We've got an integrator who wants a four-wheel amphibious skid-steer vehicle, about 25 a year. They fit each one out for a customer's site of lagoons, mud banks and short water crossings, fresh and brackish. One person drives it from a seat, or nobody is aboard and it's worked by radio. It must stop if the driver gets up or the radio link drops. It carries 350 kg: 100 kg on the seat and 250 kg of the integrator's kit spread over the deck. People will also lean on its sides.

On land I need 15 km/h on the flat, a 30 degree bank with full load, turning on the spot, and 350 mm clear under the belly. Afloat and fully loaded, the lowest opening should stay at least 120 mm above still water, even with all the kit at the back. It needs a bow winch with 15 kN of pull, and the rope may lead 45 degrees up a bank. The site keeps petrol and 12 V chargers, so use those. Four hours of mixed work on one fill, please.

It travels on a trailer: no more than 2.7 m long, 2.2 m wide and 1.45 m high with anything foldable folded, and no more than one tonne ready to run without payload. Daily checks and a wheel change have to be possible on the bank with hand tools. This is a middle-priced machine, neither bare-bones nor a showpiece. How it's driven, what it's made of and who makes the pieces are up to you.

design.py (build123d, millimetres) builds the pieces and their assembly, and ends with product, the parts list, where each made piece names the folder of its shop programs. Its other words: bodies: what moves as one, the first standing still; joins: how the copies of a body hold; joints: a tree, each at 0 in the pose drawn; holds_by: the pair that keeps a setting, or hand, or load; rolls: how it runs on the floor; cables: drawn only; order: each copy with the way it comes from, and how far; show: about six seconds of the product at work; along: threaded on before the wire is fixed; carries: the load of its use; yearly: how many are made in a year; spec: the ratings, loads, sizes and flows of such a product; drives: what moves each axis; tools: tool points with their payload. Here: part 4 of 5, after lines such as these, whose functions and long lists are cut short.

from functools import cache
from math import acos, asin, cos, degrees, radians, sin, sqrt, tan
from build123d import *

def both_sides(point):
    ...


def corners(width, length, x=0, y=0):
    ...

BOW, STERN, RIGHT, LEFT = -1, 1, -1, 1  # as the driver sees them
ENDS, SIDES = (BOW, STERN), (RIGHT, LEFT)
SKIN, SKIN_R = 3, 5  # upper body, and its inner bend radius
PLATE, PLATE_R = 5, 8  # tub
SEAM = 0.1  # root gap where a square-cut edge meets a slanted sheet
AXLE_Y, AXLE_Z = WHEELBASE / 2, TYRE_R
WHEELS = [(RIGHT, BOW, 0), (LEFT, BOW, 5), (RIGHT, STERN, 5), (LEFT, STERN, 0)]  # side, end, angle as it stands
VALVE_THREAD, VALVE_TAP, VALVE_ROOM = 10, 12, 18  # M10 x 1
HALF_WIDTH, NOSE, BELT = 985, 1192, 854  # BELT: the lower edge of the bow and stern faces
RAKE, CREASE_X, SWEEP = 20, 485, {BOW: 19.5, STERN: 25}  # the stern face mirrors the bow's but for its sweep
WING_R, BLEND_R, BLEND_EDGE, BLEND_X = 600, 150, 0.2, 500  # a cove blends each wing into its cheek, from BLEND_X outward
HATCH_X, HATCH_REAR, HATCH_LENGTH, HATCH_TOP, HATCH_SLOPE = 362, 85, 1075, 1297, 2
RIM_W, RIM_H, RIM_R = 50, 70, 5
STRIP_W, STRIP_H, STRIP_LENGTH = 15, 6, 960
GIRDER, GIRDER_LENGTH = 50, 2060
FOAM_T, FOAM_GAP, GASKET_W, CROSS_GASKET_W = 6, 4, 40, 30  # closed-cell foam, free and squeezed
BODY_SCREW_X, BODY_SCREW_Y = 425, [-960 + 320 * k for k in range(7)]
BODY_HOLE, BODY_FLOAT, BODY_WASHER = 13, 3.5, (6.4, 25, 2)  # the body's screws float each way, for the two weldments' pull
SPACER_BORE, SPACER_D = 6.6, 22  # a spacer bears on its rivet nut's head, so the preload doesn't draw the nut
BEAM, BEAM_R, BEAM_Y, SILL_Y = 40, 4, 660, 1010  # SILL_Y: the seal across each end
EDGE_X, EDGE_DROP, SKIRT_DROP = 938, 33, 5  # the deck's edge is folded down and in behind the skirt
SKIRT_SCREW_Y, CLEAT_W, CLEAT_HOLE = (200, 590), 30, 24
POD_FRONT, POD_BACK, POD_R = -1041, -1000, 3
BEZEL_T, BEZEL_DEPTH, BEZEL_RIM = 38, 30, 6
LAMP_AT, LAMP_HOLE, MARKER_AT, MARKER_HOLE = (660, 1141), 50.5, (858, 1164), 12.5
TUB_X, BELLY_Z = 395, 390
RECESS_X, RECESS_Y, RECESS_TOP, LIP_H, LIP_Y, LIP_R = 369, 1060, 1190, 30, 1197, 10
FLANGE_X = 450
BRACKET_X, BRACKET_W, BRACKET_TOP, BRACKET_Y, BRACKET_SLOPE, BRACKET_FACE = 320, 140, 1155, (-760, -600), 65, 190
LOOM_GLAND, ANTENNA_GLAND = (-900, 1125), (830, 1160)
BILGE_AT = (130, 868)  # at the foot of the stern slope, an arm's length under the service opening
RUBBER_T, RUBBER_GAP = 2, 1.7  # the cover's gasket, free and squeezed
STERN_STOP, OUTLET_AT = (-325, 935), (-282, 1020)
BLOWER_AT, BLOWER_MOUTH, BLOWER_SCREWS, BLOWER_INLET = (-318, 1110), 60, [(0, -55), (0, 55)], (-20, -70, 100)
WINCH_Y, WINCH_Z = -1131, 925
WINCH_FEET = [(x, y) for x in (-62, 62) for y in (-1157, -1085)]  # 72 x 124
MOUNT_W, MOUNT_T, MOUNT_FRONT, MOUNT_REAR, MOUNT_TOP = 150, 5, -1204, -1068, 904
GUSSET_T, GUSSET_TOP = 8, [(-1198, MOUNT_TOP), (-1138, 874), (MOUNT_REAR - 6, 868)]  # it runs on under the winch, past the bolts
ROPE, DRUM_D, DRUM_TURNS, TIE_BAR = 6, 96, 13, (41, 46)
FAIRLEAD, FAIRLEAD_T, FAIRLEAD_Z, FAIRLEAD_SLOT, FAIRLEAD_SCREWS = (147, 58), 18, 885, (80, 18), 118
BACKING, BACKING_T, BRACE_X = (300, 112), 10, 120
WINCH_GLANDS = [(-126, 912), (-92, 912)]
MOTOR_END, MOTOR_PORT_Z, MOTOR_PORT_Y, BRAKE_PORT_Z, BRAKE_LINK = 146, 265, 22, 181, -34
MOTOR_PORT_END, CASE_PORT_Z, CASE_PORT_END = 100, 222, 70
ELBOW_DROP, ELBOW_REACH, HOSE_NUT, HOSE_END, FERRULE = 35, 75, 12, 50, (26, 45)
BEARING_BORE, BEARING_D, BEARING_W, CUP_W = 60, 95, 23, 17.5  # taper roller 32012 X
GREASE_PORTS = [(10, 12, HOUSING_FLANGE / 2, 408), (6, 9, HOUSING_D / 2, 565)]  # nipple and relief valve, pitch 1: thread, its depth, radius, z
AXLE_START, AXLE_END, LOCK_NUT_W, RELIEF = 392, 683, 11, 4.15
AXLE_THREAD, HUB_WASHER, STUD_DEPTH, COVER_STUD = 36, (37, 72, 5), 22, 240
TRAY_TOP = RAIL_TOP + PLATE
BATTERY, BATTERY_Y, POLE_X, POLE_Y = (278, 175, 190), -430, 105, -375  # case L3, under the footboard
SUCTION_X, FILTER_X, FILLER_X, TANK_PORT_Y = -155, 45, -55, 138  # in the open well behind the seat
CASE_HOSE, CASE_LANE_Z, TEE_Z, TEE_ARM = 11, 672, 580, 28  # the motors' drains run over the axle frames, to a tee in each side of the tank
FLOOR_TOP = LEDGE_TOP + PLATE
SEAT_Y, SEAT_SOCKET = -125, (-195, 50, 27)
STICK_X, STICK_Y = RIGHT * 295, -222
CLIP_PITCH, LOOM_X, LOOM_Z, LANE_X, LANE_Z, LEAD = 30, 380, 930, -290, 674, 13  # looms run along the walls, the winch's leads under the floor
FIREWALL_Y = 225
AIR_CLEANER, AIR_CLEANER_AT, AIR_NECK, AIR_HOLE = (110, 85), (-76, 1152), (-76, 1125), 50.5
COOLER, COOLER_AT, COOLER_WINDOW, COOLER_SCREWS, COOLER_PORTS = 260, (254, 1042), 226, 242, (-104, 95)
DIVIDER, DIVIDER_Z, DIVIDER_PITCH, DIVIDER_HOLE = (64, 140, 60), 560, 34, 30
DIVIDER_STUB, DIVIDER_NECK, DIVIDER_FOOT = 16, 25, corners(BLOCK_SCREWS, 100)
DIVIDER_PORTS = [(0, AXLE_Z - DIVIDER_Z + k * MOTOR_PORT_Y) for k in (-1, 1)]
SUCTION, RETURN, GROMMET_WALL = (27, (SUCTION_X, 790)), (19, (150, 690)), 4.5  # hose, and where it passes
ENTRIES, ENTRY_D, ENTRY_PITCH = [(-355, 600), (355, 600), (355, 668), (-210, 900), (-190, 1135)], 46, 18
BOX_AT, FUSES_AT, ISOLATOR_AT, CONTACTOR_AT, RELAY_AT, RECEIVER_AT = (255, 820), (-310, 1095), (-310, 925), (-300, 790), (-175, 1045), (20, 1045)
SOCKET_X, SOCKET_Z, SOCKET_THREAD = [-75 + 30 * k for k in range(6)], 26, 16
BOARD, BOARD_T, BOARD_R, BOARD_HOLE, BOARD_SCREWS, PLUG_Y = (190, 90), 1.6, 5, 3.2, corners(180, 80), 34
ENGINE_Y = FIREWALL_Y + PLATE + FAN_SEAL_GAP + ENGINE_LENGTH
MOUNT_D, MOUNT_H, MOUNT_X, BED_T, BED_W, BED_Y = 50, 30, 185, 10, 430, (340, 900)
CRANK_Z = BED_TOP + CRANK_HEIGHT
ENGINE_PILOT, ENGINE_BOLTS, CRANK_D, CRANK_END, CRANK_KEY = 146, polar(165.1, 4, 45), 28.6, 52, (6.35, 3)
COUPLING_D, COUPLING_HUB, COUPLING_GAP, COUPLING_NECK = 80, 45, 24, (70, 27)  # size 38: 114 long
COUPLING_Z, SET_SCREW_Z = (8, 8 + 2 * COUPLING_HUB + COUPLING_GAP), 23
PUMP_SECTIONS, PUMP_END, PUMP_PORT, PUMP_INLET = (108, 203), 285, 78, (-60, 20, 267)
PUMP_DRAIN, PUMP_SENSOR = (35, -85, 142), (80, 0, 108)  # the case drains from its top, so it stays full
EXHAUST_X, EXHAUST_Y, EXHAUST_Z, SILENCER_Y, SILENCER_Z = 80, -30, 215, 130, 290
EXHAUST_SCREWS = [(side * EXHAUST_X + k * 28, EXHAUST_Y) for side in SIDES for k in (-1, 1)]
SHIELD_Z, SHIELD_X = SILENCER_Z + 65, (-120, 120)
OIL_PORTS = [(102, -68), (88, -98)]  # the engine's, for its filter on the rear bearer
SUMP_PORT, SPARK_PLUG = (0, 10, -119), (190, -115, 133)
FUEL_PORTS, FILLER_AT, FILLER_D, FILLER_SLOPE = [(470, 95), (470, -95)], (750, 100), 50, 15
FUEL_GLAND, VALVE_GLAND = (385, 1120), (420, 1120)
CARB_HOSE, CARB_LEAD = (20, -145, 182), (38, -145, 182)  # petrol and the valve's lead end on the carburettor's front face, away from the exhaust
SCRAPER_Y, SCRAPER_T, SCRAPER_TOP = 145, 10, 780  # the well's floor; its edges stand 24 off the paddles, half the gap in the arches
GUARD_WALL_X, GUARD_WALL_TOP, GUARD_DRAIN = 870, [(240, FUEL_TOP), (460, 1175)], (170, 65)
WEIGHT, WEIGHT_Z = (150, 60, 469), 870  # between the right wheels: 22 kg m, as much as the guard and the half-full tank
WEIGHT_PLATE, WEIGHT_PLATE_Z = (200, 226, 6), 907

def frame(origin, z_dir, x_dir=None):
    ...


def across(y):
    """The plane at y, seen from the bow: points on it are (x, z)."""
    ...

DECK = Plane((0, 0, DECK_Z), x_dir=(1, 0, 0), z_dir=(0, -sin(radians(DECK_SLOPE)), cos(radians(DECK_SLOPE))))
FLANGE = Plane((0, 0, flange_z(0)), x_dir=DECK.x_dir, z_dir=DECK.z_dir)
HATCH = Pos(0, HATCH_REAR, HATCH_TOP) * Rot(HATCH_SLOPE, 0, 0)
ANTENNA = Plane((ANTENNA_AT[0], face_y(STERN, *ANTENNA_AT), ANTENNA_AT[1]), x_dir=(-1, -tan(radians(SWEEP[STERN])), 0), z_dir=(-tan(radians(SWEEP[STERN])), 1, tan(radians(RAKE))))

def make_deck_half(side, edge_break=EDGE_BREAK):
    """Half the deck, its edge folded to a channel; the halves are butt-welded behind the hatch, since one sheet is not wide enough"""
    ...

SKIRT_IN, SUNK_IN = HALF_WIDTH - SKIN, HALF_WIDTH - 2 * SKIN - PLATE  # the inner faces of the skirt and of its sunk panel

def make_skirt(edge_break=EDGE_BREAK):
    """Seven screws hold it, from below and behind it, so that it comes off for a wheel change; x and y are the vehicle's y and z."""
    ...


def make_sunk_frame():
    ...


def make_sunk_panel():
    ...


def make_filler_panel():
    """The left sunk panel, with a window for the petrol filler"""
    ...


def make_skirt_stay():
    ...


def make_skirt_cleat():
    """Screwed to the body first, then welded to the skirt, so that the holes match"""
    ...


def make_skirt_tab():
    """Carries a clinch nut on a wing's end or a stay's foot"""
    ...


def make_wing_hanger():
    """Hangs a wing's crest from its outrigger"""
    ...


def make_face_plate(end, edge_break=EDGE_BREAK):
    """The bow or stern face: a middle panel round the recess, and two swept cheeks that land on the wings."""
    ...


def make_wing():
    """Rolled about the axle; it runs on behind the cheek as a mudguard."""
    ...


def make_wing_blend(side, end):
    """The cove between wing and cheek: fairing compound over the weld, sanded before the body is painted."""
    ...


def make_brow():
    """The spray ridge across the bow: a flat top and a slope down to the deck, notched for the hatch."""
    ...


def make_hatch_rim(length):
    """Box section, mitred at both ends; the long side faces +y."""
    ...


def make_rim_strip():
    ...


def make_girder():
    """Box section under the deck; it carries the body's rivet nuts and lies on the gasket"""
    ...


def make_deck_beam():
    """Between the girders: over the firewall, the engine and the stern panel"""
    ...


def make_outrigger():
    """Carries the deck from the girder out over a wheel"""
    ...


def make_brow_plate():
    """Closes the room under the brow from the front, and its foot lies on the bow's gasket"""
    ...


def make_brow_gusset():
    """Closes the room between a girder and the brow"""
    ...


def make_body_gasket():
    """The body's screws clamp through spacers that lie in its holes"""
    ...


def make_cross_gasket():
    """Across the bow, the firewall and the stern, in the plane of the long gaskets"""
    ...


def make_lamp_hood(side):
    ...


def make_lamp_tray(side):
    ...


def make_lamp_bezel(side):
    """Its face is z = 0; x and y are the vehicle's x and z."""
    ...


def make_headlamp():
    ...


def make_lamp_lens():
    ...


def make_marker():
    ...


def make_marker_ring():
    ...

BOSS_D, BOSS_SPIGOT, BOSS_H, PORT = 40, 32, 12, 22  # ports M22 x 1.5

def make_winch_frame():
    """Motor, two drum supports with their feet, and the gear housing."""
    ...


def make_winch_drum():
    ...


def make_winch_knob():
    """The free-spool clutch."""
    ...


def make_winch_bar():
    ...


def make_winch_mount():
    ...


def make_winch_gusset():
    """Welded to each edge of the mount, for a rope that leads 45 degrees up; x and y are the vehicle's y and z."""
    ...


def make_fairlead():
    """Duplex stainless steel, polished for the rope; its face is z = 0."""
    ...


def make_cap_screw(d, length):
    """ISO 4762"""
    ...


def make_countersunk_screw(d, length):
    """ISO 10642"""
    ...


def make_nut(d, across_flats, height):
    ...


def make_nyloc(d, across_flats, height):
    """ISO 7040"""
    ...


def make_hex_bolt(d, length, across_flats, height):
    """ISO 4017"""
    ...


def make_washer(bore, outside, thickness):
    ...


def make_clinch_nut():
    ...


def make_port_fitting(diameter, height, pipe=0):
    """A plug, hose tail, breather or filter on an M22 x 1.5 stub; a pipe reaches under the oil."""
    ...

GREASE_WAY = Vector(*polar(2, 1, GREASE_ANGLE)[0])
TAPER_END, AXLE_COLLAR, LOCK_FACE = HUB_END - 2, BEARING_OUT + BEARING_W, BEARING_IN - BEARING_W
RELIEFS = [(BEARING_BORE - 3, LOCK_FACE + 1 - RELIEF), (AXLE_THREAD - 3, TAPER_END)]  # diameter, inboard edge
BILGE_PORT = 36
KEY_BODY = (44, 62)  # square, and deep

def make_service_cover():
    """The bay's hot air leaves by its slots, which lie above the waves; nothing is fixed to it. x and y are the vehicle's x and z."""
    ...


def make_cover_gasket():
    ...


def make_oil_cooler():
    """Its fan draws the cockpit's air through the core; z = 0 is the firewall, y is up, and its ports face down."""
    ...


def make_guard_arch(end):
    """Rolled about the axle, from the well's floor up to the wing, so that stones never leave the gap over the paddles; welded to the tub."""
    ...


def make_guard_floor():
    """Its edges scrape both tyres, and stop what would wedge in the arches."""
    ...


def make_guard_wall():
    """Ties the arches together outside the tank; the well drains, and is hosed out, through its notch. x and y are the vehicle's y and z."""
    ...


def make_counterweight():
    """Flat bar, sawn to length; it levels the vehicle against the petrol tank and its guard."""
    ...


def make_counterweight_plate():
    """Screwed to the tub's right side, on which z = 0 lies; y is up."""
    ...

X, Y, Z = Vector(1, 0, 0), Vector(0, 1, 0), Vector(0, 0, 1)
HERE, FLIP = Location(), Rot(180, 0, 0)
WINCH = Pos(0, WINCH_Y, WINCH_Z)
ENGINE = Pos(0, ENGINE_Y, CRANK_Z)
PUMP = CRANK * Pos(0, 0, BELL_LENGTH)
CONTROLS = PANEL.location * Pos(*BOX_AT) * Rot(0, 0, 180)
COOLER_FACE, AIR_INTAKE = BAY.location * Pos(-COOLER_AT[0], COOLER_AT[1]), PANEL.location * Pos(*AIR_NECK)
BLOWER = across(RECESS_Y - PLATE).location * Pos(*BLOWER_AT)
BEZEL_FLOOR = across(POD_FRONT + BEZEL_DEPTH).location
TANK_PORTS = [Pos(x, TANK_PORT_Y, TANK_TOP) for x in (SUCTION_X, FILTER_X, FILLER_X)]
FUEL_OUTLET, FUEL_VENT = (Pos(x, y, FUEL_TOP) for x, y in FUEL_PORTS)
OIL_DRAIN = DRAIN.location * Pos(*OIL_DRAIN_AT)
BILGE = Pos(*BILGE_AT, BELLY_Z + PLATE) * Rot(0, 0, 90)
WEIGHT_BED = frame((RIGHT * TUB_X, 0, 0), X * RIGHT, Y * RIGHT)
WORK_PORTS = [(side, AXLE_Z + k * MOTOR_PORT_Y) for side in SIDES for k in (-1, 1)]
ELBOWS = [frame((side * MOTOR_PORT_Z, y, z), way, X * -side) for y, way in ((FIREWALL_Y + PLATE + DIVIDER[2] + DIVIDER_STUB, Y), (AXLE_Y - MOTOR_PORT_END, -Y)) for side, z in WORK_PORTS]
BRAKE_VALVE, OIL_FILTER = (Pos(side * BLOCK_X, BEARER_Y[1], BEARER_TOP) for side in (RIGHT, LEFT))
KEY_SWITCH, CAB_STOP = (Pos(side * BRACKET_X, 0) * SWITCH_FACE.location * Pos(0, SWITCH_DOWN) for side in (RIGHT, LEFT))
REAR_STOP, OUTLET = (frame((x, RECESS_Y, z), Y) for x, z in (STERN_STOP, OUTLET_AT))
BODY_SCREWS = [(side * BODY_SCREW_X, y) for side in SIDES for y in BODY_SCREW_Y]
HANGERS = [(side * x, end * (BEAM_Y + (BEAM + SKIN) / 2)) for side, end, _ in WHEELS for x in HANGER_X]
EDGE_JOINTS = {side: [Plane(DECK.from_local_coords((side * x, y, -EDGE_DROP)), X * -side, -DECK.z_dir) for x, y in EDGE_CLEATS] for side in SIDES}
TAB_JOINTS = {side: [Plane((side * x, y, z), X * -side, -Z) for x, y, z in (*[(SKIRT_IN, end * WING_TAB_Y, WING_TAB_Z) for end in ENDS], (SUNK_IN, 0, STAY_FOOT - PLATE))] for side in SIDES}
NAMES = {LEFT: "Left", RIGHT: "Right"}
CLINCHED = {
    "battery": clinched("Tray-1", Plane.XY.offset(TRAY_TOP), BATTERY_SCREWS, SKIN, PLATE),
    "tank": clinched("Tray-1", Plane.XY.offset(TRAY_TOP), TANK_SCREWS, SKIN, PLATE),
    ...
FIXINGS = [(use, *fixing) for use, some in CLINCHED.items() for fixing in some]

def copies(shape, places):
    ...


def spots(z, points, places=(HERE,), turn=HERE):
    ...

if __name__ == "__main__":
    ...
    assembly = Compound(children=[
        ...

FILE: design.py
        FUEL_VENT * Pos(0, 0, BOSS_H) * make_port_fitting(30, 95),  # Tank vent-1
        Pos(0, -AXLE_Y, AXLE_Z) * make_guard_arch(BOW),  # Front guard arch-1
        Pos(0, AXLE_Y, AXLE_Z) * make_guard_arch(STERN),  # Rear guard arch-1
        Pos(TUB_X, 0, SCRAPER_TOP) * make_guard_floor(),  # Guard floor-1
        Plane.YZ.offset(GUARD_WALL_X).location * make_guard_wall(),  # Guard wall-1
        WEIGHT_BED * make_counterweight_plate(),  # Counterweight plate-1
        WEIGHT_BED * Pos(0, WEIGHT_Z, WEIGHT_PLATE[2]) * make_counterweight(),  # Counterweight-1
        across(RECESS_Y).location * make_cover_gasket(),  # Cover gasket-1
        across(RECESS_Y + RUBBER_GAP).location * make_service_cover(),  # Service cover-1
        COOLER_FACE * make_oil_cooler(),  # Oil cooler-1
        *copies(make_cap_screw(6, 16), spots(-PLATE, corners(COOLER_SCREWS, COOLER_SCREWS), [COOLER_FACE], FLIP)),  # Cooler screw
        HERE * make_winch_mount(),  # Winch mount-1
        *copies(make_winch_gusset(), [Plane.YZ.offset(x).location for x in (-MOUNT_W / 2 - GUSSET_T, MOUNT_W / 2)]),  # Winch gusset
        WINCH * make_winch_frame(),  # Winch-1
        WINCH * make_winch_drum(),  # Winch drum-1
        WINCH * Pos(120, 0, 0) * make_winch_knob(),  # Winch clutch knob-1
        *copies(make_winch_bar(), [WINCH * Pos(0, end * TIE_BAR[0], TIE_BAR[1]) for end in ENDS]),  # Winch tie bar
        *copies(make_hex_bolt(8, 35, 13, 5.3), spots(BELT - PLATE - BACKING_T, WINCH_FEET, turn=FLIP)),  # Winch bolt
        across(MOUNT_FRONT - FAIRLEAD_T).location * Pos(0, FAIRLEAD_Z) * make_fairlead(),  # Fairlead-1
        *copies(make_countersunk_screw(8, 35), spots(0, [(side * FAIRLEAD_SCREWS / 2, FAIRLEAD_Z) for side in SIDES], [across(MOUNT_FRONT - FAIRLEAD_T).location])),  # Fairlead screw
        *copies(make_nyloc(8, 13, 6.8), spots(-MOUNT_T, both_sides((FAIRLEAD_SCREWS / 2, FAIRLEAD_Z)), [across(MOUNT_FRONT).location], FLIP)),  # Fairlead nut
        HERE * make_deck_half(LEFT),  # Left deck half-1
        HERE * make_deck_half(RIGHT),  # Right deck half-1
        HERE * make_face_plate(BOW),  # Bow face-1
        HERE * make_face_plate(STERN),  # Stern face-1
        HERE * make_brow(),  # Brow-1
        *copies(make_wing(), [Pos(side * (HALF_WIDTH - SKIN + CREASE_X) / 2, end * AXLE_Y, AXLE_Z) * Rot(0, 0, 90 + 90 * end) for side, end, _ in WHEELS]),  # Wing
        HERE * make_wing_blend(RIGHT, BOW),  # Front right blend-1
        HERE * make_wing_blend(LEFT, BOW),  # Front left blend-1
        HERE * make_wing_blend(RIGHT, STERN),  # Rear right blend-1
        HERE * make_wing_blend(LEFT, STERN),  # Rear left blend-1
        *copies(make_wing_hanger(), [DECK.location * Pos(x, y, DECK.to_local_coords(Vector(x, y, AXLE_Z + WING_R)).Z + SEAM / 2) for x, y in HANGERS]),  # Wing hanger
        *copies(make_skirt(), [Plane.YZ.offset(x).location for x in (-HALF_WIDTH, SKIRT_IN)]),  # Skirt
        *copies(make_skirt_cleat(), [joint.location for side in SIDES for joint in EDGE_JOINTS[side] + TAB_JOINTS[side]]),  # Skirt cleat
        *copies(make_skirt_tab(), [joint.location * Pos(CLEAT_HOLE, 0) for side in SIDES for joint in TAB_JOINTS[side]]),  # Skirt tab
        *copies(make_sunk_frame(), [frame((side * (HALF_WIDTH - SKIN), 0, 0), X * -side, Y * -side) for side in SIDES]),  # Sunk frame
        Plane.YZ.offset(-SUNK_IN - SKIN).location * make_sunk_panel(),  # Sunk panel-1
        Plane.YZ.offset(SUNK_IN).location * make_filler_panel(),  # Filler panel-1
        *copies(make_skirt_stay(), [frame((0, 0, 0), Y * -side, X * side) for side in SIDES]),  # Skirt stay
        *copies(make_hatch_rim(HATCH_LENGTH), [HATCH * Pos(side * (HATCH_X - RIM_W / 2), -HATCH_LENGTH / 2, -RIM_H / 2) * Rot(0, 0, -90 * side) for side in SIDES]),  # Side rim
        *copies(make_hatch_rim(2 * HATCH_X), [HATCH * Pos(0, (end * (HATCH_LENGTH - RIM_W) - HATCH_LENGTH) / 2, -RIM_H / 2) * Rot(0, 0, 90 - 90 * end) for end in ENDS]),  # End rim
        *copies(make_rim_strip(), [DECK.location * Pos(side * (HATCH_X + STRIP_W / 2), HATCH_REAR - STRIP_LENGTH / 2) for side in SIDES]),  # Rim strip
        *copies(make_girder(), [FLANGE.location * Pos(side * BODY_SCREW_X, 0, FOAM_GAP + GIRDER / 2) for side in SIDES]),  # Girder
        *copies(make_deck_beam(), [FLANGE.location * Pos(0, y, FOAM_GAP + GIRDER / 2) for y in (FIREWALL_Y, BEAM_Y, (GIRDER_LENGTH - GIRDER) / 2)]),  # Deck beam
        FLANGE.location * make_brow_plate(),  # Brow plate-1
        *copies(make_brow_gusset(), [Pos(side * BODY_SCREW_X, 0) for side in SIDES]),  # Brow gusset
        *copies(make_outrigger(), [DECK.location * Pos(side * (FLANGE_X + EDGE_X) / 2, end * BEAM_Y, -SKIN - BEAM / 2) for side in SIDES for end in ENDS]),  # Outrigger
        *copies(make_body_gasket(), [FLANGE.location * Pos(side * BODY_SCREW_X, 0) for side in SIDES]),  # Body gasket
        *copies(make_cross_gasket(), [FLANGE.location * Pos(0, y, FOAM_GAP - FOAM_T) for y in (-SILL_Y, FIREWALL_Y, SILL_Y)]),  # Cross gasket
        *copies(make_washer(SPACER_BORE, SPACER_D, FOAM_GAP), spots(0, BODY_SCREWS, [FLANGE.location])),  # Body spacer
        *copies(make_washer(*BODY_WASHER), spots(-PLATE, BODY_SCREWS, [FLANGE.location], FLIP)),  # Body washer
        *copies(make_cap_screw(6, 25), spots(-PLATE - BODY_WASHER[2], BODY_SCREWS, [FLANGE.location], FLIP)),  # Body screw
        HERE * make_lamp_hood(LEFT),  # Left lamp hood-1
        HERE * make_lamp_hood(RIGHT),  # Right lamp hood-1
        HERE * make_lamp_tray(LEFT),  # Left lamp tray-1
        HERE * make_lamp_tray(RIGHT),  # Right lamp tray-1
        across(POD_FRONT).location * make_lamp_bezel(LEFT),  # Left lamp bezel-1
        across(POD_FRONT).location * make_lamp_bezel(RIGHT),  # Right lamp bezel-1
        *copies(make_headlamp(), spots(0, both_sides(LAMP_AT), [BEZEL_FLOOR])),  # Headlamp
        *copies(make_lamp_lens(), spots(4, both_sides(LAMP_AT), [BEZEL_FLOOR])),  # Headlamp lens
        *copies(make_nut(50, 60, 8), spots(BEZEL_DEPTH - BEZEL_T, both_sides(LAMP_AT), [BEZEL_FLOOR], FLIP)),  # Headlamp nut
        *copies(make_marker(), spots(0, both_sides(MARKER_AT), [BEZEL_FLOOR])),  # Marker lamp
        *copies(make_marker_ring(), spots(0, both_sides(MARKER_AT), [BEZEL_FLOOR])),  # Marker ring
        *copies(make_nut(12, 17, 5), spots(BEZEL_DEPTH - BEZEL_T, both_sides(MARKER_AT), [BEZEL_FLOOR], FLIP)),  # Marker nut
        *copies(make_cap_screw(6, 16), [screw for *_, screw, _ in FIXINGS]),  # Screw
        *copies(make_clinch_nut(), [nut for *_, nut in FIXINGS]),  # Clinch nut
    ])


# ---------------------------------------------------------------- hoses and cables, all


def run(d, finish, radius, points):
    """A hose or cable along a line of points, bent round at each corner."""
    points = [Vector(p) for p in points]
    legs = [b - a for a, b in zip(points, points[1:])]
    through = [(points[0], legs[0])]
    for corner, before, after in zip(points[1:], legs, legs[1:]):
        back = min(radius * tan(radians(before.get_angle(after) / 2)) + 2, (corner - through[-1][0]).length - 2, after.length - 2)
        through += [(corner - before.normalized() * back, before), (corner + after.normalized() * back, after)]
    through.append((points[-1], legs[-1]))
    return {"d": d, "finish": finish, "through": [["hull", [round(v, 1) for v in p], [round(v, 3) for v in way.normalized()]] for p, way in through]}


def hose(d, *points, radius=0):
    return run(d, "black rubber", radius or 3.6 * d, points)


def loom(d, *points, colour="black"):
    return run(d, colour + " plastic", max(3.6 * d, 24), points)


def at(place, x=0, y=0, z=0):
    return tuple((place * Pos(x, y, z)).position)


def plug(k, end, z):
    """From plug k of the board's top (end -1) or bottom row, out through its socket to height z."""
    x, y, start = at(CONTROLS, SOCKET_X[k], end * PLUG_Y, SOCKET_Z)
    return [(x, y, start), (x, y, z)]


def entry(k, i, j, *stations):
    """Points on the axis of one of the four bores of cable entry k."""
    x, z = ENTRIES[k]
    return [(x + i * ENTRY_PITCH / 2, y, z + j * ENTRY_PITCH / 2) for y in stations]


LOOP_BEND = 110  # the loops' hoses are SAE 100R19, 16 bore, 280 bar: straight for 55 at each end, and bent no tighter than this
MOTOR_BEND, BOW_X, BOW_ANGLE = 97, (365, 335), 30  # the motors' are 12 bore, and bear R90; the front ones bow out for slack, one of each pair further, so that they can cross

def hoses():
    lines, wall = [], FIREWALL_Y + PLATE
    first, last = wall - DIVIDER_NECK, MOTOR_PORT_END - AXLE_Y
    # A front motor is the rear one turned half round its shaft, with its ports A and B the other way up: its two hoses cross, so that both wheels of a side turn the same way
    for (side, z), out in zip(WORK_PORTS, BOW_X * len(SIDES)):  # divider to front motor, and back, in burst sleeves
        ramp, crossed = (out - MOTOR_PORT_Z) / tan(radians(BOW_ANGLE)), 2 * AXLE_Z - z
        leaves = [(side * MOTOR_PORT_Z, first - HOSE_END, z), (side * MOTOR_PORT_Z, first - 85, z), (side * out, first - 85 - ramp, z)]
        arrives = [(side * out, last + 85 + ramp, crossed), (side * MOTOR_PORT_Z, last + 85, crossed), (side * MOTOR_PORT_Z, last + HOSE_END, crossed)]
        lines.append(hose(23, *leaves, *arrives, radius=LOOP_BEND))
    for a, b in zip(ELBOWS, ELBOWS[len(WORK_PORTS) :]):  # divider to rear motor, and back: a free U between two elbows
        ends = [[at(elbow, ELBOW_REACH + out, 0, ELBOW_DROP) for out in (0, MOTOR_BEND + 15)] for elbow in (a, b)]
        lines.append(hose(21, *ends[0], *ends[1][::-1], radius=MOTOR_BEND))
    for side, end, _ in WHEELS:  # each motor's case, from its top to the tank
        drop = [(-515, CASE_LANE_Z), (-485, TEE_Z)] if end == BOW else [(160, CASE_LANE_Z), (80, TEE_Z)]
        way = [(end * AXLE_Y, AXLE_Z + CASE_PORT_END), (end * AXLE_Y, CASE_LANE_Z), *drop, (end * TEE_ARM, TEE_Z)]
        lines.append(hose(CASE_HOSE, *[(side * CASE_PORT_Z, y, z) for y, z in way]))
    for side, section in zip(SIDES, PUMP_SECTIONS):  # each pump's closed loop to its divider
        for k in (-1, 1):
            (x, y, z), lane, drop = at(PUMP, side * PUMP_PORT, 0, section + k * MOTOR_PORT_Y), side * (MOTOR_PORT_Z + k * DIVIDER_PITCH / 2), wall + DIVIDER[2] / 2
            lines.append(hose(25, (x, y, z), (lane, y, z), (lane, drop, z), (lane, drop, DIVIDER_Z + DIVIDER[1] / 2 + 25), radius=LOOP_BEND))
    for k, end in zip((-1, 1), ENDS):  # brake valve to the right brake of each axle, and from there to the left one
        (x, y, z), brake = at(BRAKE_VALVE, k * 16, -60, 30), (RIGHT * BRAKE_PORT_Z, end * (AXLE_Y - 85), AXLE_Z)
        way = [(x, 480, z), (-346, 350, z), *entry(0, 1, 1, 300, -380), (-200, -450, 609), (brake[0], -510, AXLE_Z)] if end == BOW else [(x, 500, z), (brake[0], 500, 620), (brake[0], 500, AXLE_Z)]
        link = end * (AXLE_Y - BRAKE_LINK)
        lines += [hose(9, (x, y, z), *way, brake), hose(9, *[(side * (MOTOR_END - 15), link, AXLE_Z) for side in SIDES])]
    for k, section in zip((-1, 1), PUMP_SECTIONS):  # the brakes' way back to the pump's case, and charge pressure to the brake valve
        x, y, z = at(BRAKE_VALVE, 53, k * 20, 75)
        lines.append(hose(9, (x, y, z), (0, y, z), (0, y, CRANK_Z - 60)))
    for k, (x, z) in zip((-1, 1), OIL_PORTS):  # the engine's oil to its filter, and back
        port = at(OIL_FILTER, -k * 16, -60, 30)
        lines.append(hose(12, at(ENGINE, x, 15, z), at(ENGINE, x, 70 + 20 * (k + 1), z), (port[0], 690 + 25 * (k + 1), 722), port))
    (suction_x, suction_z), (return_x, return_z), inlet = SUCTION[1], RETURN[1], at(PUMP, *PUMP_INLET)
    cool, hot = (at(COOLER_FACE, -x, -COOLER / 2 - 25, 58) for x in COOLER_PORTS)
    case, bilge, sump, duct, valve = at(PUMP, *PUMP_DRAIN), at(BILGE, 0, 60, BILGE_PORT), at(ENGINE, *SUMP_PORT), at(BLOWER, *BLOWER_INLET), at(FUEL_OUTLET, 0, 19, 40)
    carb = at(ENGINE, *CARB_HOSE)
    return lines + [
        hose(SUCTION[0], at(TANK_PORTS[0], z=BOSS_H + 36), (suction_x, TANK_PORT_Y, suction_z), (suction_x, 262, suction_z), (-200, 380, 770), (-200, 820, 770), (-200, *inlet[1:]), inlet, radius=82),
        hose(19, case, (*case[:2], 995), (hot[0] - 10, 700, 995), (hot[0] - 10, 610, 770), (*hot[:2], 770), hot),  # case oil, over a loop above the pump, to the cooler
        hose(RETURN[0], cool, (*cool[:2], return_z), (return_x, TANK_PORT_Y, return_z), (FILTER_X + 35, TANK_PORT_Y, return_z), radius=58),  # cooler to filter
        hose(52, at(AIR_INTAKE, z=-45), (AIR_NECK[0], ENGINE_Y - 210, AIR_NECK[1])),  # air cleaner to carburettor
        hose(8, valve, (valve[0], 200, valve[2]), (valve[0], *FUEL_GLAND), (100, *FUEL_GLAND), (carb[0], carb[1] - 55, 1090), (carb[0], carb[1] - 55, carb[2]), carb),  # petrol
        hose(19, bilge, (-150, *bilge[1:]), (OUTLET_AT[0], 945, 560), (OUTLET_AT[0], 945, OUTLET_AT[1]), at(OUTLET, z=-35)),  # bilge water
        hose(14, sump, (sump[0], 945, sump[2]), at(OIL_DRAIN, z=-105), at(OIL_DRAIN, z=-40)),  # the engine's oil drain
        hose(52, duct, (*duct[:2], 480)),  # the blower draws from the bottom of the bay
    ]


def wiring():
    near, mid, far, pole = FIREWALL_Y - SOCKET_Z, FIREWALL_Y - 42, FIREWALL_Y - 56, TRAY_TOP + BATTERY[2] + 14  # three layers of leads stand off the firewall
    stop, rear, bilge = at(CAB_STOP, z=-45), at(REAR_STOP, z=-45), lambda x: [(BILGE_AT[0] + x, BILGE_AT[1], z) for z in (560, BELLY_Z + PLATE + 102)]
    key = lambda x, y, out: [at(KEY_SWITCH, x, y, -SKIN - KEY_BODY[1] - z) for z in (0, out)]  # a lead that leaves the back of the key switch
    (fuses_x, fuses_z), (isolator_x, isolator_z), (contactor_x, contactor_z), (relay_x, relay_z), (receiver_x, receiver_z) = FUSES_AT, ISOLATOR_AT, CONTACTOR_AT, RELAY_AT, RECEIVER_AT
    fuses, side_of_fuses, relay, receiver, block = fuses_z - 60, fuses_x + 40, relay_z - 40, receiver_z - 40, -POLE_X - 42
    lines = [
        loom(LEAD, (block, POLE_Y + 18, pole), (-212, POLE_Y + 18, pole), (-212, -20, pole), (isolator_x + 20, 60, pole), (isolator_x + 20, 155, pole), (isolator_x + 20, 155, isolator_z - 40), colour="red"),  # battery to isolator, 250 A
        loom(8, (block, POLE_Y + 2, pole), (-232, POLE_Y + 2, pole), (-232, 20, pole - 16), (isolator_x - 5, 155, pole - 16), (isolator_x - 5, 155, isolator_z - 40), colour="red"),  # and 60 A
        loom(8, (block, POLE_Y - 10, pole), (-364, POLE_Y - 10, pole), *entry(0, -1, 1, -250, 345), (-250, 345, 690), (-170, 345, 735), (-115, 345, 735 + 20), colour="red"),  # alternator
        loom(5, (block, POLE_Y - 22, pole), (-378, POLE_Y - 22, pole), (-378, -330, 591), *entry(0, -1, -1, -250, 345), (-40, 345, 604), (0, 500, 570), (0, 820, 570), *bilge(-7), colour="red"),  # bilge pump
        loom(5, (POLE_X, POLE_Y - 12, pole), (POLE_X, POLE_Y - 45, pole), (364, POLE_Y - 45, pole), *entry(1, 1, 1, -250, 368), (40, 368, 609), (14, 500, 570), (14, 800, 570), *bilge(7)),  # and its minus; both are long enough to lift the pump out
        loom(LEAD, (POLE_X + 12, POLE_Y, pole), (346, POLE_Y, pole), *entry(1, -1, 1, -220, 340), (230, 350, 700), (170, 350, 765), (115, 350, 765)),  # earth
        loom(LEAD, (POLE_X, POLE_Y + 12, pole), (POLE_X, -305, pole - 25), (-190, -305, 625), (contactor_x - 30, -200, 640), (contactor_x - 30, near, 640), (contactor_x - 30, near, contactor_z - 40)),  # minus to the contactor
        loom(LEAD, (contactor_x, near, isolator_z - 40), (contactor_x, near, contactor_z + 40), colour="red"),
        loom(LEAD, (isolator_x + 38, far, 909), *entry(3, -1, 1, far, 290), (-140, 345, CRANK_Z - 35), at(ENGINE, -140, -175, -35), colour="red"),  # starter
        loom(8, (isolator_x - 25, near, isolator_z + 40), (isolator_x - 25, near, fuses), colour="red"),
        loom(8, (contactor_x - 38, mid, contactor_z), (-372, mid, contactor_z), (-372, mid, 970), (fuses_x - 30, mid, 1005), (fuses_x - 30, mid, fuses)),  # minus to the fuse box
    ]
    for k, (x, z) in enumerate(WINCH_GLANDS):
        lane = LANE_X + CLIP_PITCH * (k - 0.5)
        lines.append(loom(LEAD, (lane, near, contactor_z - 40), (lane, near, LANE_Z), (lane, -852 + 20 * k, LANE_Z), (x, -928 + 20 * k, LANE_Z), (x, -1012, LANE_Z), (x, -1012, 780), (x, -965, z), (x, WINCH_Y + 32, z), colour=("red", "black")[k]))
    sensor = lambda side, end: [*([(side * 85, -600, 672), (side * 85, -AXLE_Y, 620)] if end == BOW else [(side * 85, 520, 595)]), (side * 85, end * AXLE_Y, AXLE_Z), (side * (MOTOR_END - 20), end * AXLE_Y, AXLE_Z)]
    seat, seat_lane = at(Pos(0, SEAT_Y, FLOOR_TOP), *SEAT_SOCKET), LOOM_Z - 2 * CLIP_PITCH
    solenoids, carb = lambda x, k: at(PUMP, x, -76, PUMP_SECTIONS[k]), at(ENGINE, *CARB_LEAD)
    lines += [
        loom(5, *plug(0, 1, 666), (330, -300, 666), (195, -440, 672), (190, -560, 672), *sensor(LEFT, BOW)),  # wheel sensors
        loom(5, *plug(5, 1, 664), (180, 80, 664), (175, -300, 672), (175, -500, 672), (-40, -530, 672), *sensor(RIGHT, BOW)),
        loom(5, *plug(3, 1, 591), (240, 145, 591), *entry(1, -1, -1, 145, 390), (85, 390, 600), *sensor(LEFT, STERN)),
        loom(5, *plug(4, 1, 591), (210, 128, 591), *entry(1, 1, -1, 128, 420), (-85, 420, 612), *sensor(RIGHT, STERN)),
        loom(7, *plug(1, 1, 679), (298, 145, 679), *entry(2, -1, 1, 145, 485), (372, 600, 700), (372, 760, 909), solenoids(130, 0), solenoids(65, 0)),  # four pump solenoids and oil temperature
        loom(5, *[at(PUMP, x, -66, PUMP_SECTIONS[0]) for x in (65, 115)], at(PUMP, 115, *PUMP_SENSOR[1:]), at(PUMP, *PUMP_SENSOR)),  # its branch to the temperature sensor
        loom(5, solenoids(-65, 0), solenoids(-95, 0), solenoids(-95, 1), solenoids(-65, 1)),
        loom(6, *plug(2, 1, 679), (270, 128, 679), *entry(2, 1, 1, 128, 530), (270, 530, 650), (-250, 530, 650), (-250, 560, 690), (-250, 720, 690), at(BRAKE_VALVE, 0, -90, 110), at(BRAKE_VALVE, 0, -38, 110)),  # brake valve and charge pressure
        loom(7, *plug(0, -1, 975), (290, far, 992), (fuses_x - 10, far, 992), (fuses_x - 10, far, fuses)),  # supply and earth
        loom(6, *plug(1, -1, 975), (260, mid, 992), (fuses_x + 15, mid, 992), (fuses_x + 15, mid, fuses)),  # relay coils
        loom(5, *plug(2, -1, 960), (235, mid, 975), (-258, mid, 975), (-258, mid, 875), (contactor_x + 28, mid, 850), (contactor_x + 28, mid, contactor_z + 40)),  # contactor coils
        loom(7, *plug(3, -1, 955), (205, far, 962), (-170, far, 962), *entry(3, 1, 1, far, 300), (0, 360, 1000), at(ENGINE, 0, -145, 167)),  # throttle, ignition, starter relay, speed
        loom(6, *plug(4, -1, 972), (receiver_x + 20, near, 972), (receiver_x + 20, near, receiver)),  # CAN to the receiver, and both stations' supplies read back
        loom(7, *plug(5, -1, 958), (relay_x + 20, near, 958), (relay_x + 20, near, relay)),  # the safety relay's contacts
        loom(5, (receiver_x, FIREWALL_Y - 45, receiver_z - 20), (receiver_x, 125, receiver_z - 20), (-240, 100, 900), (-350, 20, 770), (-365, STICK_Y, 770), (STICK_X - 36, STICK_Y, 770)),  # CAN on to the joystick
        loom(6, (side_of_fuses, near, relay_z + 20), (relay_x - 38, near, relay_z + 20)),  # supply of the safety relay, and through it of the key
        loom(6, (relay_x, FIREWALL_Y - 60, relay_z - 20), (relay_x, 120, relay_z - 20), (-LOOM_X, 60, LOOM_Z), (-LOOM_X, -680, LOOM_Z), *key(-14, -14, 55)[::-1]),  # 12 V and both stop channels to the key
        loom(6, *key(-14, 0, 60), (-LOOM_X, -680, LOOM_Z - CLIP_PITCH), (-LOOM_X, 40, LOOM_Z - CLIP_PITCH), (-260, 85, 910), (receiver_x - 20, 90, receiver_z - 20), (receiver_x - 20, FIREWALL_Y - 45, receiver_z - 20)),  # key at radio: the receiver's supply and stop contacts
        loom(6, *key(-14, 14, 50), (-LOOM_X, -660, seat_lane), (-LOOM_X, seat[1], seat_lane), (-LOOM_X + 10, *seat[1:]), seat),  # key at seat: both channels through the seat switch
        loom(5, *key(4, 14, 50), (-365, -600, 795), (-365, STICK_Y, 795), (STICK_X - 36, STICK_Y, 795)),  # and the joystick's supply
        loom(6, *key(14, -14, 40), (-300, -760, 1060), (-380, -1030, 1060), (380, -1030, 1060), (340, -760, 1060), (BRACKET_X, -640, 975), stop),  # both stop buttons
        loom(6, (relay_x - 24, far, relay_z + 40), *entry(4, -1, -1, far, 290), (-375, 420, 1126), (-378, 1000, 990), (rear[0], 985, rear[2]), rear),
        loom(5, (receiver_x - 38, near, receiver_z + 25), (-100, near, receiver_z + 25), (-140, 165, 1105), *entry(4, 1, -1, 165, 310), (-345, 420, 1112), (-360, 700, 1150), (-350, *ANTENNA_GLAND), (-500, *ANTENNA_GLAND), at(ANTENNA.location, z=-90), at(ANTENNA.location, z=-24)),  # antenna, on a plug
        loom(6, (side_of_fuses, mid, 1144), *entry(4, -1, 1, mid, 275), (BLOWER_AT[0], 400, 1150), (BLOWER_AT[0], 840, BLOWER_AT[1]), at(BLOWER, z=150)),  # blower
        loom(7, (side_of_fuses, far, 1130), *entry(4, 1, 1, far, 300), (-120, 300, 1165), (60, 330, 1165), (COOLER_AT[0], 365, 1150), (COOLER_AT[0], 365, 1100), at(COOLER_FACE, 0, 58, 105)),  # cooler fan
        loom(5, at(FUEL_OUTLET, 0, 19, 62), (FUEL_PORTS[0][0] + 15, 200, 1075), (FUEL_PORTS[0][0] + 15, *VALVE_GLAND), (200, *VALVE_GLAND), (carb[0], carb[1] - 35, 1090), (carb[0], carb[1] - 35, carb[2]), carb),  # petrol valve, from the ignition
    ]
    for side in SIDES:  # lamps; each loom plugs into its lamp, so that the upper body can come off
        x, (y, z), high, behind = fuses_x + 15 * side, LOOM_GLAND, LOOM_Z + CLIP_PITCH, POD_FRONT + BEZEL_DEPTH
        lamp, marker = (side * LAMP_AT[0], behind + 34, LAMP_AT[1]), (side * MARKER_AT[0], behind + 22, MARKER_AT[1])
        way = [(x, 120, fuses_z - 40), (-LOOM_X, 70, high)] if side == RIGHT else [(x, 105, fuses_z - 40), (LOOM_X, 105, fuses_z - 40), (LOOM_X, 50, high)]
        lines.append(loom(6, (x, FIREWALL_Y - 65, fuses_z - 40), *way, (side * LOOM_X, -700, high), (side * 340, y, z), (side * 470, y, z), (side * 560, -925, 1141), (lamp[0], -935, lamp[2]), lamp))
        lines.append(loom(4, (lamp[0] + side * 12, *lamp[1:]), (lamp[0] + side * 12, -945, lamp[2]), (marker[0], -945, marker[2]), marker))
    return lines


# ---------------------------------------------------------------- parts list, joins and order

GREY, BLACK = "#4d4d4d paint", "black paint"
SHEET, BAR, SECTION = "aluminium 5052-H32", "aluminium 6061-T6", "aluminium 6063-T6"
MADE = [
    (SHEET, GREY, "Tub bottom, Left tub side, Right tub side, Bow panel, Stern panel, Bow sill, Recess cheek, Cross member, Axle frame, Lifting lug, Tow eye, Switch bracket, Winch backing, Winch brace, Service cover, Side cover"),
    (SHEET, GREY, "Left deck half, Right deck half, Bow face, Stern face, Brow, Brow plate, Brow gusset, Wing, Wing hanger, Left lamp hood, Right lamp hood, Left lamp tray, Right lamp tray"),
    (SHEET, GREY, "Skirt, Sunk frame, Sunk panel, Filler panel, Skirt stay, Skirt tab"),
    (SHEET, BLACK, "Firewall, Tray, Battery strap, Footboard, Battery lid, Seat floor, Engine bed, Box lid"),
    (SHEET, GREY, "Tank hood, Tank trough, Fuel tank, Fuel tank top, Fuel tank back, Front guard arch, Rear guard arch, Guard floor, Guard wall"),
    (BAR, GREY, "Rail, Motor plate, Bearer, Ledge, Skirt cleat, Port boss, Axle housing, Barrel, Inner barrel, Wheel disc, Lock flange, Beadlock ring, Wheel cover, Left lamp bezel, Right lamp bezel"),
    (BAR, "black anodised aluminium", "Bell housing, Control box"),
    ("stainless steel 2205", "stainless steel", "Fairlead"),
    (SECTION, GREY, "Side rim, End rim, Rim strip, Girder, Deck beam, Outrigger"),
    ("structural steel S355", BLACK, "Winch mount, Winch gusset, Counterweight, Counterweight plate"),
    ("alloy steel 42CrMo4", "zinc steel", "Axle"),
    ("steel C45", "zinc steel", "Hub"),
    ("stainless steel 304", "stainless steel", "Heat shield"),
    ("foam", "black rubber", "Body gasket, Cross gasket, Fan seal, Strap pad"),
    ("rubber NBR", "black rubber", "Cover gasket, Side gasket"),
    ("FR4", "green", "Controller board"),
]
STANDARD = {
    "Housing O-ring": "ORING 190x3", "Wheel stud": "ISO4762 M14x45", "Wheel washer": "ISO7089 M14", "Wheel nut": "ISO4032 M14", "Cover stud": f"ROD M12x{COVER_STUD}", "Housing screw": "ISO4762 M12x40", "Motor screw": "ISO4762 M12x60",
    "Tray screw": "ISO4762 M6x20", "Board screw": "ISO4762 M3x6", "Lid screw": "ISO4762 M4x10", "Lamp gland": "GLAND M12", "Valve gland": "GLAND M12", "Antenna gland": "GLAND M12", "Fuel gland": "GLAND M16",
    "Mount nut": "ISO7040 M10", "Mount screw": "ISO4762 M10x20", "Engine bolt": "ISO4017 M10x40", "Engine nut": "ISO7040 M10", "Bell screw": "ISO4762 M10x30", "Pump bolt": "ISO4017 M10x30",
    "Exhaust screw": "ISO4762 M8x20", "Shield screw": "ISO4762 M6x10", "Cooler screw": "ISO4762 M6x16", "Blower screw": "ISO4762 M6x16", "Winch bolt": "ISO4017 M8x35", "Fairlead nut": "ISO7040 M8",
    "Body screw": "ISO4762 M6x25", "Screw": "ISO4762 M6x16", "Clinch nut": "CLINCH M6", "Set screw": "ISO4026 M8x16",
}


def thread(male, d, pitch, start, end, points=((0, 0),)):
    return [{"male": male, "d": d, "pitch": pitch, "from": [x, y, start], "to": [x, y, end]} for x, y in points]


def threads_at(male, d, pitch, starts, way):
    return [{"male": male, "d": d, "pitch": pitch, "from": list(start), "to": list(Vector(start) + way)} for start in starts]


def unit(name, material, finish, grams, threads=None):
    return {"bought": name, "material": material, "finish": finish, "grams": grams, **({"threads": threads} if threads else {})}


MOTOR_NAME = "orbital hydraulic wheel motor 500 cm3, 250 bar, with splined shaft, spring-applied disc brake, case drain ports and Hall speed sensor"
ENGINE_NAME = "air-cooled V-twin petrol engine 23 kW with throttle actuator, and ignition-protected 12 V starter and 50 A alternator"
PUMP_NAME = "tandem axial piston pump 2 x 25 cm3 with charge pump, relief, flushing and tow bypass valves, oil temperature sensor and 12 V 18 W proportional solenoids"
WINCH_NAME = "winch gear motor 12 V 1100 W, three planetary stages, 15 kN, with load brake, drum and 12 m of rope"
BEARING_NAME, LAMP_NAME, MARKER_NAME = "taper roller bearing 32012 X, 60 x 95 x 23", "sealed LED headlamp 12 V 10 W", "amber LED marker lamp 12 V 0.5 W"
ANTENNA_NAME = "half-wave whip antenna 433 MHz on a fold-down ratchet mount, M22 x 1.5"
BLENDS = [f"{'Front' if end == BOW else 'Rear'} {NAMES[side].lower()} blend" for side, end, _ in WHEELS]
STUB, NECK, FOOT_Z = thread(True, PORT, 1.5, 0, -12), thread(True, 22, 1.5, 0, -16), BELT + MOUNT_T - WINCH_Z
UNITS = {
    "Tyre": unit("low-pressure paddle tyre 1100 x 455", "rubber NR", "#454545 rubber", 34300),  # its volume at 1.12 g/cm3
    "Tyre valve": unit("screw-in tyre valve M10 x 1 with seal and cap", "brass", "#3a3a3a paint", 14, thread(True, VALVE_THREAD, 1, 0, -8)),
    "Beadlock screw": {"bought": "ISO4762 M12x30", "finish": "#3a3a3a paint"},
    "Fairlead screw": {"bought": "ISO10642 M8x35", "finish": "stainless steel"},
    "Wheel motor": unit(MOTOR_NAME, "cast iron", BLACK, 23500, threads_at(True, PORT, 1.5, [(MOTOR_PORT_END, k * MOTOR_PORT_Y, MOTOR_PORT_Z) for k in (-1, 1)], X * -15)),
    "Motor shaft": unit(MOTOR_NAME, "steel", "steel", 1300),
    "Bearing cup": unit(BEARING_NAME, "steel", "steel", 190),
    "Bearing cone": unit(BEARING_NAME, "steel", "steel", 400),
    "Shaft seal": unit("cassette shaft seal 70 x 95 x 10", "rubber NBR", "black rubber", 90),
    "Grease nipple": unit("grease nipple DIN 71412 A, M10 x 1", "stainless steel 316", "stainless steel", 6, thread(True, 10, 1, 0, -5.5)),
    "Grease relief valve": unit("grease relief valve 0.3 bar, M6", "stainless steel 316", "stainless steel", 4, thread(True, 6, 1, 0, -5.5)),
    "Lock nut": unit("self-locking bearing nut KM12, M60 x 2", "steel", "steel", 170, thread(False, BEARING_BORE, 2, 0, LOCK_NUT_W)),
    "Hub key": unit("parallel key DIN 6885 A 16 x 10 x 50", "steel", "steel", 58),
    "Hub washer": unit("hardened washer 37 x 72 x 5", "steel", "zinc steel", 118),
    "Hub nut": unit("self-locking thin nut M36 x 2", "steel", "zinc steel", 220, thread(False, AXLE_THREAD, 2, 0, 18)),
    "Body spacer": unit("spacer 6.6 x 22 x 4", "stainless steel 304", "stainless steel", 11),
    "Body washer": unit("large washer 6.4 x 25 x 2", "stainless steel 304", "stainless steel", 7),
    "Rivet nut": unit("knurled countersunk blind rivet nut M6", "steel", "zinc steel", 4, thread(False, 6, 1, -5, -14)),
    "Rail plug": unit("ribbed tube plug 60 x 50", "LDPE", "black plastic", 14),
    "Drain plug": unit("drain plug M22 x 1.5 with bonded seal", "stainless steel 316", "stainless steel", 70, STUB),
    "Oil drain": unit("capped oil drain valve with hose tail, M22 x 1.5", "stainless steel 316", "stainless steel", 150, STUB),
    "Drain tee": unit("tee with two hose tails, M22 x 1.5", "steel", "zinc steel", 130, STUB),
    "Hose elbow": unit("swept 90 degree hose end, 12 bore, with swivel nut M22 x 1.5", "steel", "zinc steel", 170, thread(False, PORT, 1.5, -HOSE_NUT, 0)),
    "Hose end": unit("straight hose end, 12 bore, with swivel nut M22 x 1.5", "steel", "zinc steel", 120, thread(False, PORT, 1.5, -HOSE_NUT, 0)),
    "Suction pipe": unit("hose tail M22 x 1.5 with pick-up pipe", "steel", "zinc steel", 220, STUB),
    "Return filter": unit("tank-top return filter 10 micron with down pipe, M22 x 1.5", "aluminium", BLACK, 600, STUB),
    "Filler breather": unit("filler breather with strainer and dipstick, M22 x 1.5", "PA6", "black plastic", 90, STUB),
    "Flow divider": unit("flow divider and combiner valve 85 l/min, 50:50", "steel", "zinc steel", 5500,
                         thread(True, PORT, 1.5, DIVIDER[2] + DIVIDER_STUB, DIVIDER[2], DIVIDER_PORTS) + thread(True, PORT, 1.5, -DIVIDER_NECK, DIVIDER_STUB - DIVIDER_NECK, DIVIDER_PORTS)),
    "Brake valve": unit("3/2 brake release valve, venting when off, 12 V 18 W, with charge pressure sensor and a hand pump for towing", "aluminium", "aluminium", 2400),
    "Engine oil filter": unit("remote filter head with spin-on oil filter", "aluminium", BLACK, 900),
    "Bilge pump": unit("automatic bilge pump 12 V 30 W, which unclips from its strainer base", "ABS", "white plastic", 400),
    "Bilge outlet": unit("skin fitting with non-return flap for 19 mm hose, M22 x 1.5", "PA6", "black plastic", 20, NECK),
    "Bilge blower": unit("ignition-protected bilge blower 12 V 40 W, 2 m3/min", "ABS", "black plastic", 600, thread(False, 6, 1, 0, 16, BLOWER_SCREWS)),
    "Battery": unit("sealed AGM battery 12 V 65 Ah", "PP", "black plastic", 19500),
    "Battery fuse": unit("pole clamp with four terminal fuses: 250, 70, 60 and 5 A", "PA6", "red plastic", 320),
    "Seat": unit("low-back pan seat with lap belt and two-channel seat switch 12 V, open when empty, 1 s off delay", "foam", "black plastic", 7500),
    "Lid seal": unit("O-ring 183 x 2", "rubber NBR", "black rubber", 2),
    "Joystick": unit("two-axis CAN joystick 12 V 1 W with enable trigger, winch rocker, start button and lamp switch", "PA6", "black plastic", 900),
    "Radio receiver": unit("CAN radio receiver 12 V 3 W with two safety stop contacts", "PA6", "black plastic", 350),
    "Antenna mount": unit(ANTENNA_NAME, "PA6", "black plastic", 60, NECK),
    "Antenna": unit(ANTENNA_NAME, "PA6", "black plastic", 50),
    "Safety relay": unit("sealed two-channel safety relay 12 V 2 W with force-guided 10 A contacts and cross-fault detection", "PA6", "black plastic", 350),
    "Box socket": unit("sealed M12 panel socket, A-coded, 5 poles of 4 A, with leads, M16 x 1.5, and its plug", "brass", "black plastic", 35, thread(True, SOCKET_THREAD, 1.5, 0, -8)),
    "Power socket": unit("sealed M12 panel socket, T-coded, 4 poles of 12 A, with leads, M16 x 1.5, and its plug", "brass", "black plastic", 35, thread(True, SOCKET_THREAD, 1.5, 0, -8)),
    "Pump socket": unit("sealed M12 panel socket, A-coded, 8 poles of 2 A, with leads, M16 x 1.5, and its plug", "brass", "black plastic", 35, thread(True, SOCKET_THREAD, 1.5, 0, -8)),
    "Winch gland": unit("cable gland M20 x 1.5", "PA6", "black plastic", 12, thread(True, 20, 1.5, 0, -8)),
    "Cable entry": unit("split grommet with four membranes for 4 to 13 mm cables", "rubber NBR", "black rubber", 18),
    "Suction grommet": unit("grommet 27 x 36 x 5", "rubber NBR", "black rubber", 8),
    "Return grommet": unit("grommet 19 x 28 x 5", "rubber NBR", "black rubber", 6),
    "Drain grommet": unit("grommet 11 x 20 x 5", "rubber NBR", "black rubber", 4),
    "Fuse box": unit("sealed fuse and relay box 12 V 60 A", "PA6", "black plastic", 500),
    "Winch contactor": unit("sealed reversing contactor 12 V 250 A", "PA6", "black plastic", 700),
    "Key switch": unit("key cam switch 22 mm, seat, off and radio, three changeover poles, 12 V 6 A", "PA6", "black plastic", 160, thread(True, 22, 1.5, 9, -SKIN)),
    "Stop button": unit("emergency stop button 22 mm, two NC contacts, 12 V 6 A", "PA6", "red plastic", 60, NECK),
    "Battery isolator": unit("enclosed two-circuit battery isolator switch 12 V 350 A", "PA6", "black plastic", 550),
    "Fuel filler": unit("weld-on petrol filler neck 50 with sealed cap", "aluminium", BLACK, 420),
    "Fuel valve": unit("petrol shut-off solenoid valve 12 V 8 W, shut when off, with pick-up pipe, M22 x 1.5", "aluminium", BLACK, 320, STUB),
    "Air cleaner": unit("canister air cleaner 110, M50 x 1.5", "PA6", BLACK, 450, thread(True, 50, 1.5, 0, -20)),
    "Air cleaner nut": unit("lock nut M50 x 1.5", "PA6", "black plastic", 10, thread(False, 50, 1.5, 0, 8)),
    "Tank vent": unit("fuel tank vent with flame screen and float valve, M22 x 1.5", "aluminium", BLACK, 140, STUB),
    "Wall clip": unit("bond-on clip for two 6 mm cables", "PA6", "black plastic", 8),
    "Edge clip": unit("push-on edge clip for two 13 mm cables", "PA6", "black plastic", 16),
    "Panel nut": unit("lock nut M22 x 1.5", "PA6", "black plastic", 3, thread(False, 22, 1.5, 0, 6)),
    "Engine mount": unit("oil-resistant rubber bobbin mount 50 x 30, M10", "rubber NBR", "black rubber", 150, thread(True, 10, 1.5, 0, -20) + thread(False, 10, 1.5, MOUNT_H, MOUNT_H - 13)),
    "Engine": unit(ENGINE_NAME, "aluminium", BLACK, 55000, thread(False, 8, 1.25, EXHAUST_Z, EXHAUST_Z - 18, EXHAUST_SCREWS)
                   + threads_at(False, 10, 1.5, [(x, 0, z) for x, z in ENGINE_BOLTS], Y * -22)),
    "Crankshaft": unit(ENGINE_NAME, "steel", "steel", 1250),
    "Coupling": unit("jaw coupling size 38, 325 N m, one hub keyed and one splined", "steel", "steel", 2300, threads_at(False, 8, 1.25, [(COUPLING_NECK[0] / 2, 0, SET_SCREW_Z)], X * -17.4)),
    "Tandem pump": unit(PUMP_NAME, "cast iron", BLACK, 24000),
    "Pump shaft": unit(PUMP_NAME, "steel", "steel", 480),
    "Silencer": unit("double-skinned stainless silencer with spark arrester, for the engine", "stainless steel 304", "#303030 paint", 5000, thread(False, 6, 1, SHIELD_Z, SHIELD_Z - 12, [(x, SILENCER_Y) for x in SHIELD_X])),
    "Tail pipe": unit("stainless tail pipe 38 with band clamp", "stainless steel 304", "#303030 paint", 650),
    "Oil cooler": unit("oil cooler 260 x 260, 0.17 kW/K, with ignition-protected fan 12 V 200 W", "aluminium", BLACK, 6000, thread(False, 6, 1, 0, 16, corners(COOLER_SCREWS, COOLER_SCREWS))),
    "Winch": unit(WINCH_NAME, "aluminium", "#333333 paint", 6200, thread(False, 8, 1.25, FOOT_Z, FOOT_Z + 16, [(x, y - WINCH_Y) for x, y in WINCH_FEET])),
    "Winch drum": unit(WINCH_NAME, "aluminium", "#ff8c1e plastic", 1100),
    "Winch clutch knob": unit(WINCH_NAME, "PA6", "#ffee00 plastic", 150),
    "Winch tie bar": unit(WINCH_NAME, "steel", "chrome", 60),
    "Headlamp": unit(LAMP_NAME, "aluminium", "chrome", 160, thread(True, 50, 1.5, 0, -22)),
    "Headlamp lens": unit(LAMP_NAME, "PC", "white plastic", 15),
    "Headlamp nut": unit("lock nut M50 x 1.5", "PA6", "black plastic", 10, thread(False, 50, 1.5, 0, 8)),
    "Marker lamp": unit(MARKER_NAME, "PC", "#ffa000 plastic", 8, thread(True, 12, 1.5, 0, -22)),
    "Marker ring": unit(MARKER_NAME, "PC", "#303030 plastic", 2),
    "Marker nut": unit("lock nut M12 x 1.5", "PA6", "black plastic", 1, thread(False, 12, 1.5, 0, 5)),
    **{name: unit("filled epoxy resin for marine fairing, sanded when cured", "epoxy resin", GREY, 100 if name.startswith("Front") else 150) for name in BLENDS},
}
PIECES = {name: {"folder": name.lower().replace(" ", "_"), "material": material, "finish": finish} for material, finish, names in MADE for name in names.split(", ")}
PIECES |= {name: {"bought": standard} for name, standard in STANDARD.items()} | UNITS
PIECES["Axle"]["threads"] = thread(True, BEARING_BORE, 2, AXLE_START, RELIEFS[0][1]) + thread(True, AXLE_THREAD, 2, AXLE_END, TAPER_END + RELIEF)
PIECES["Axle housing"]["threads"] = [t for d, depth, radius, z in GREASE_PORTS for t in threads_at(False, d, 1, [GREASE_WAY * radius + Z * z], GREASE_WAY * -depth)]
SUNK_PANELS = ("Sunk panel-1", "Filler panel-1")


def some(name, count, group=0):
    """The names of one group of `count` copies."""
    return [f"{name}-{group * count + k + 1}" for k in range(count)]


def put(names, way=None, travel=None, path=None):
    step = {"put": [names] if isinstance(names, str) else names}
    if path:
        return step | {"path": [list(move) for move in path]}
    return step | ({"from": list(way), "travel": travel} if way else {})


def group(name, steps, *way, **path):
    return [{"group": name, "steps": steps}, put("@" + name, *way, **path)]


def clinch_nuts(*uses, path=None):
    return [put([f"Clinch nut-{k + 1}" for k, f in enumerate(FIXINGS) if f[0] == use], -CLINCHED[use][0][1], 8, path) for use in uses]


def screws(use, path=None):
    return put([f"Screw-{k + 1}" for k, f in enumerate(FIXINGS) if f[0] == use], CLINCHED[use][0][1], 20, path)


def by_side(name, use, first, inward, last):
    """Screws or nuts along both walls: each row comes in from the middle."""
    rows = [[f"{name}-{k + 1}" for k, f in enumerate(FIXINGS) if f[0] == use and f[3].position.X * side > 0] for side in SIDES]
    return [put(row, path=[first, X * -side * inward, last]) for row, side in zip(rows, SIDES)]
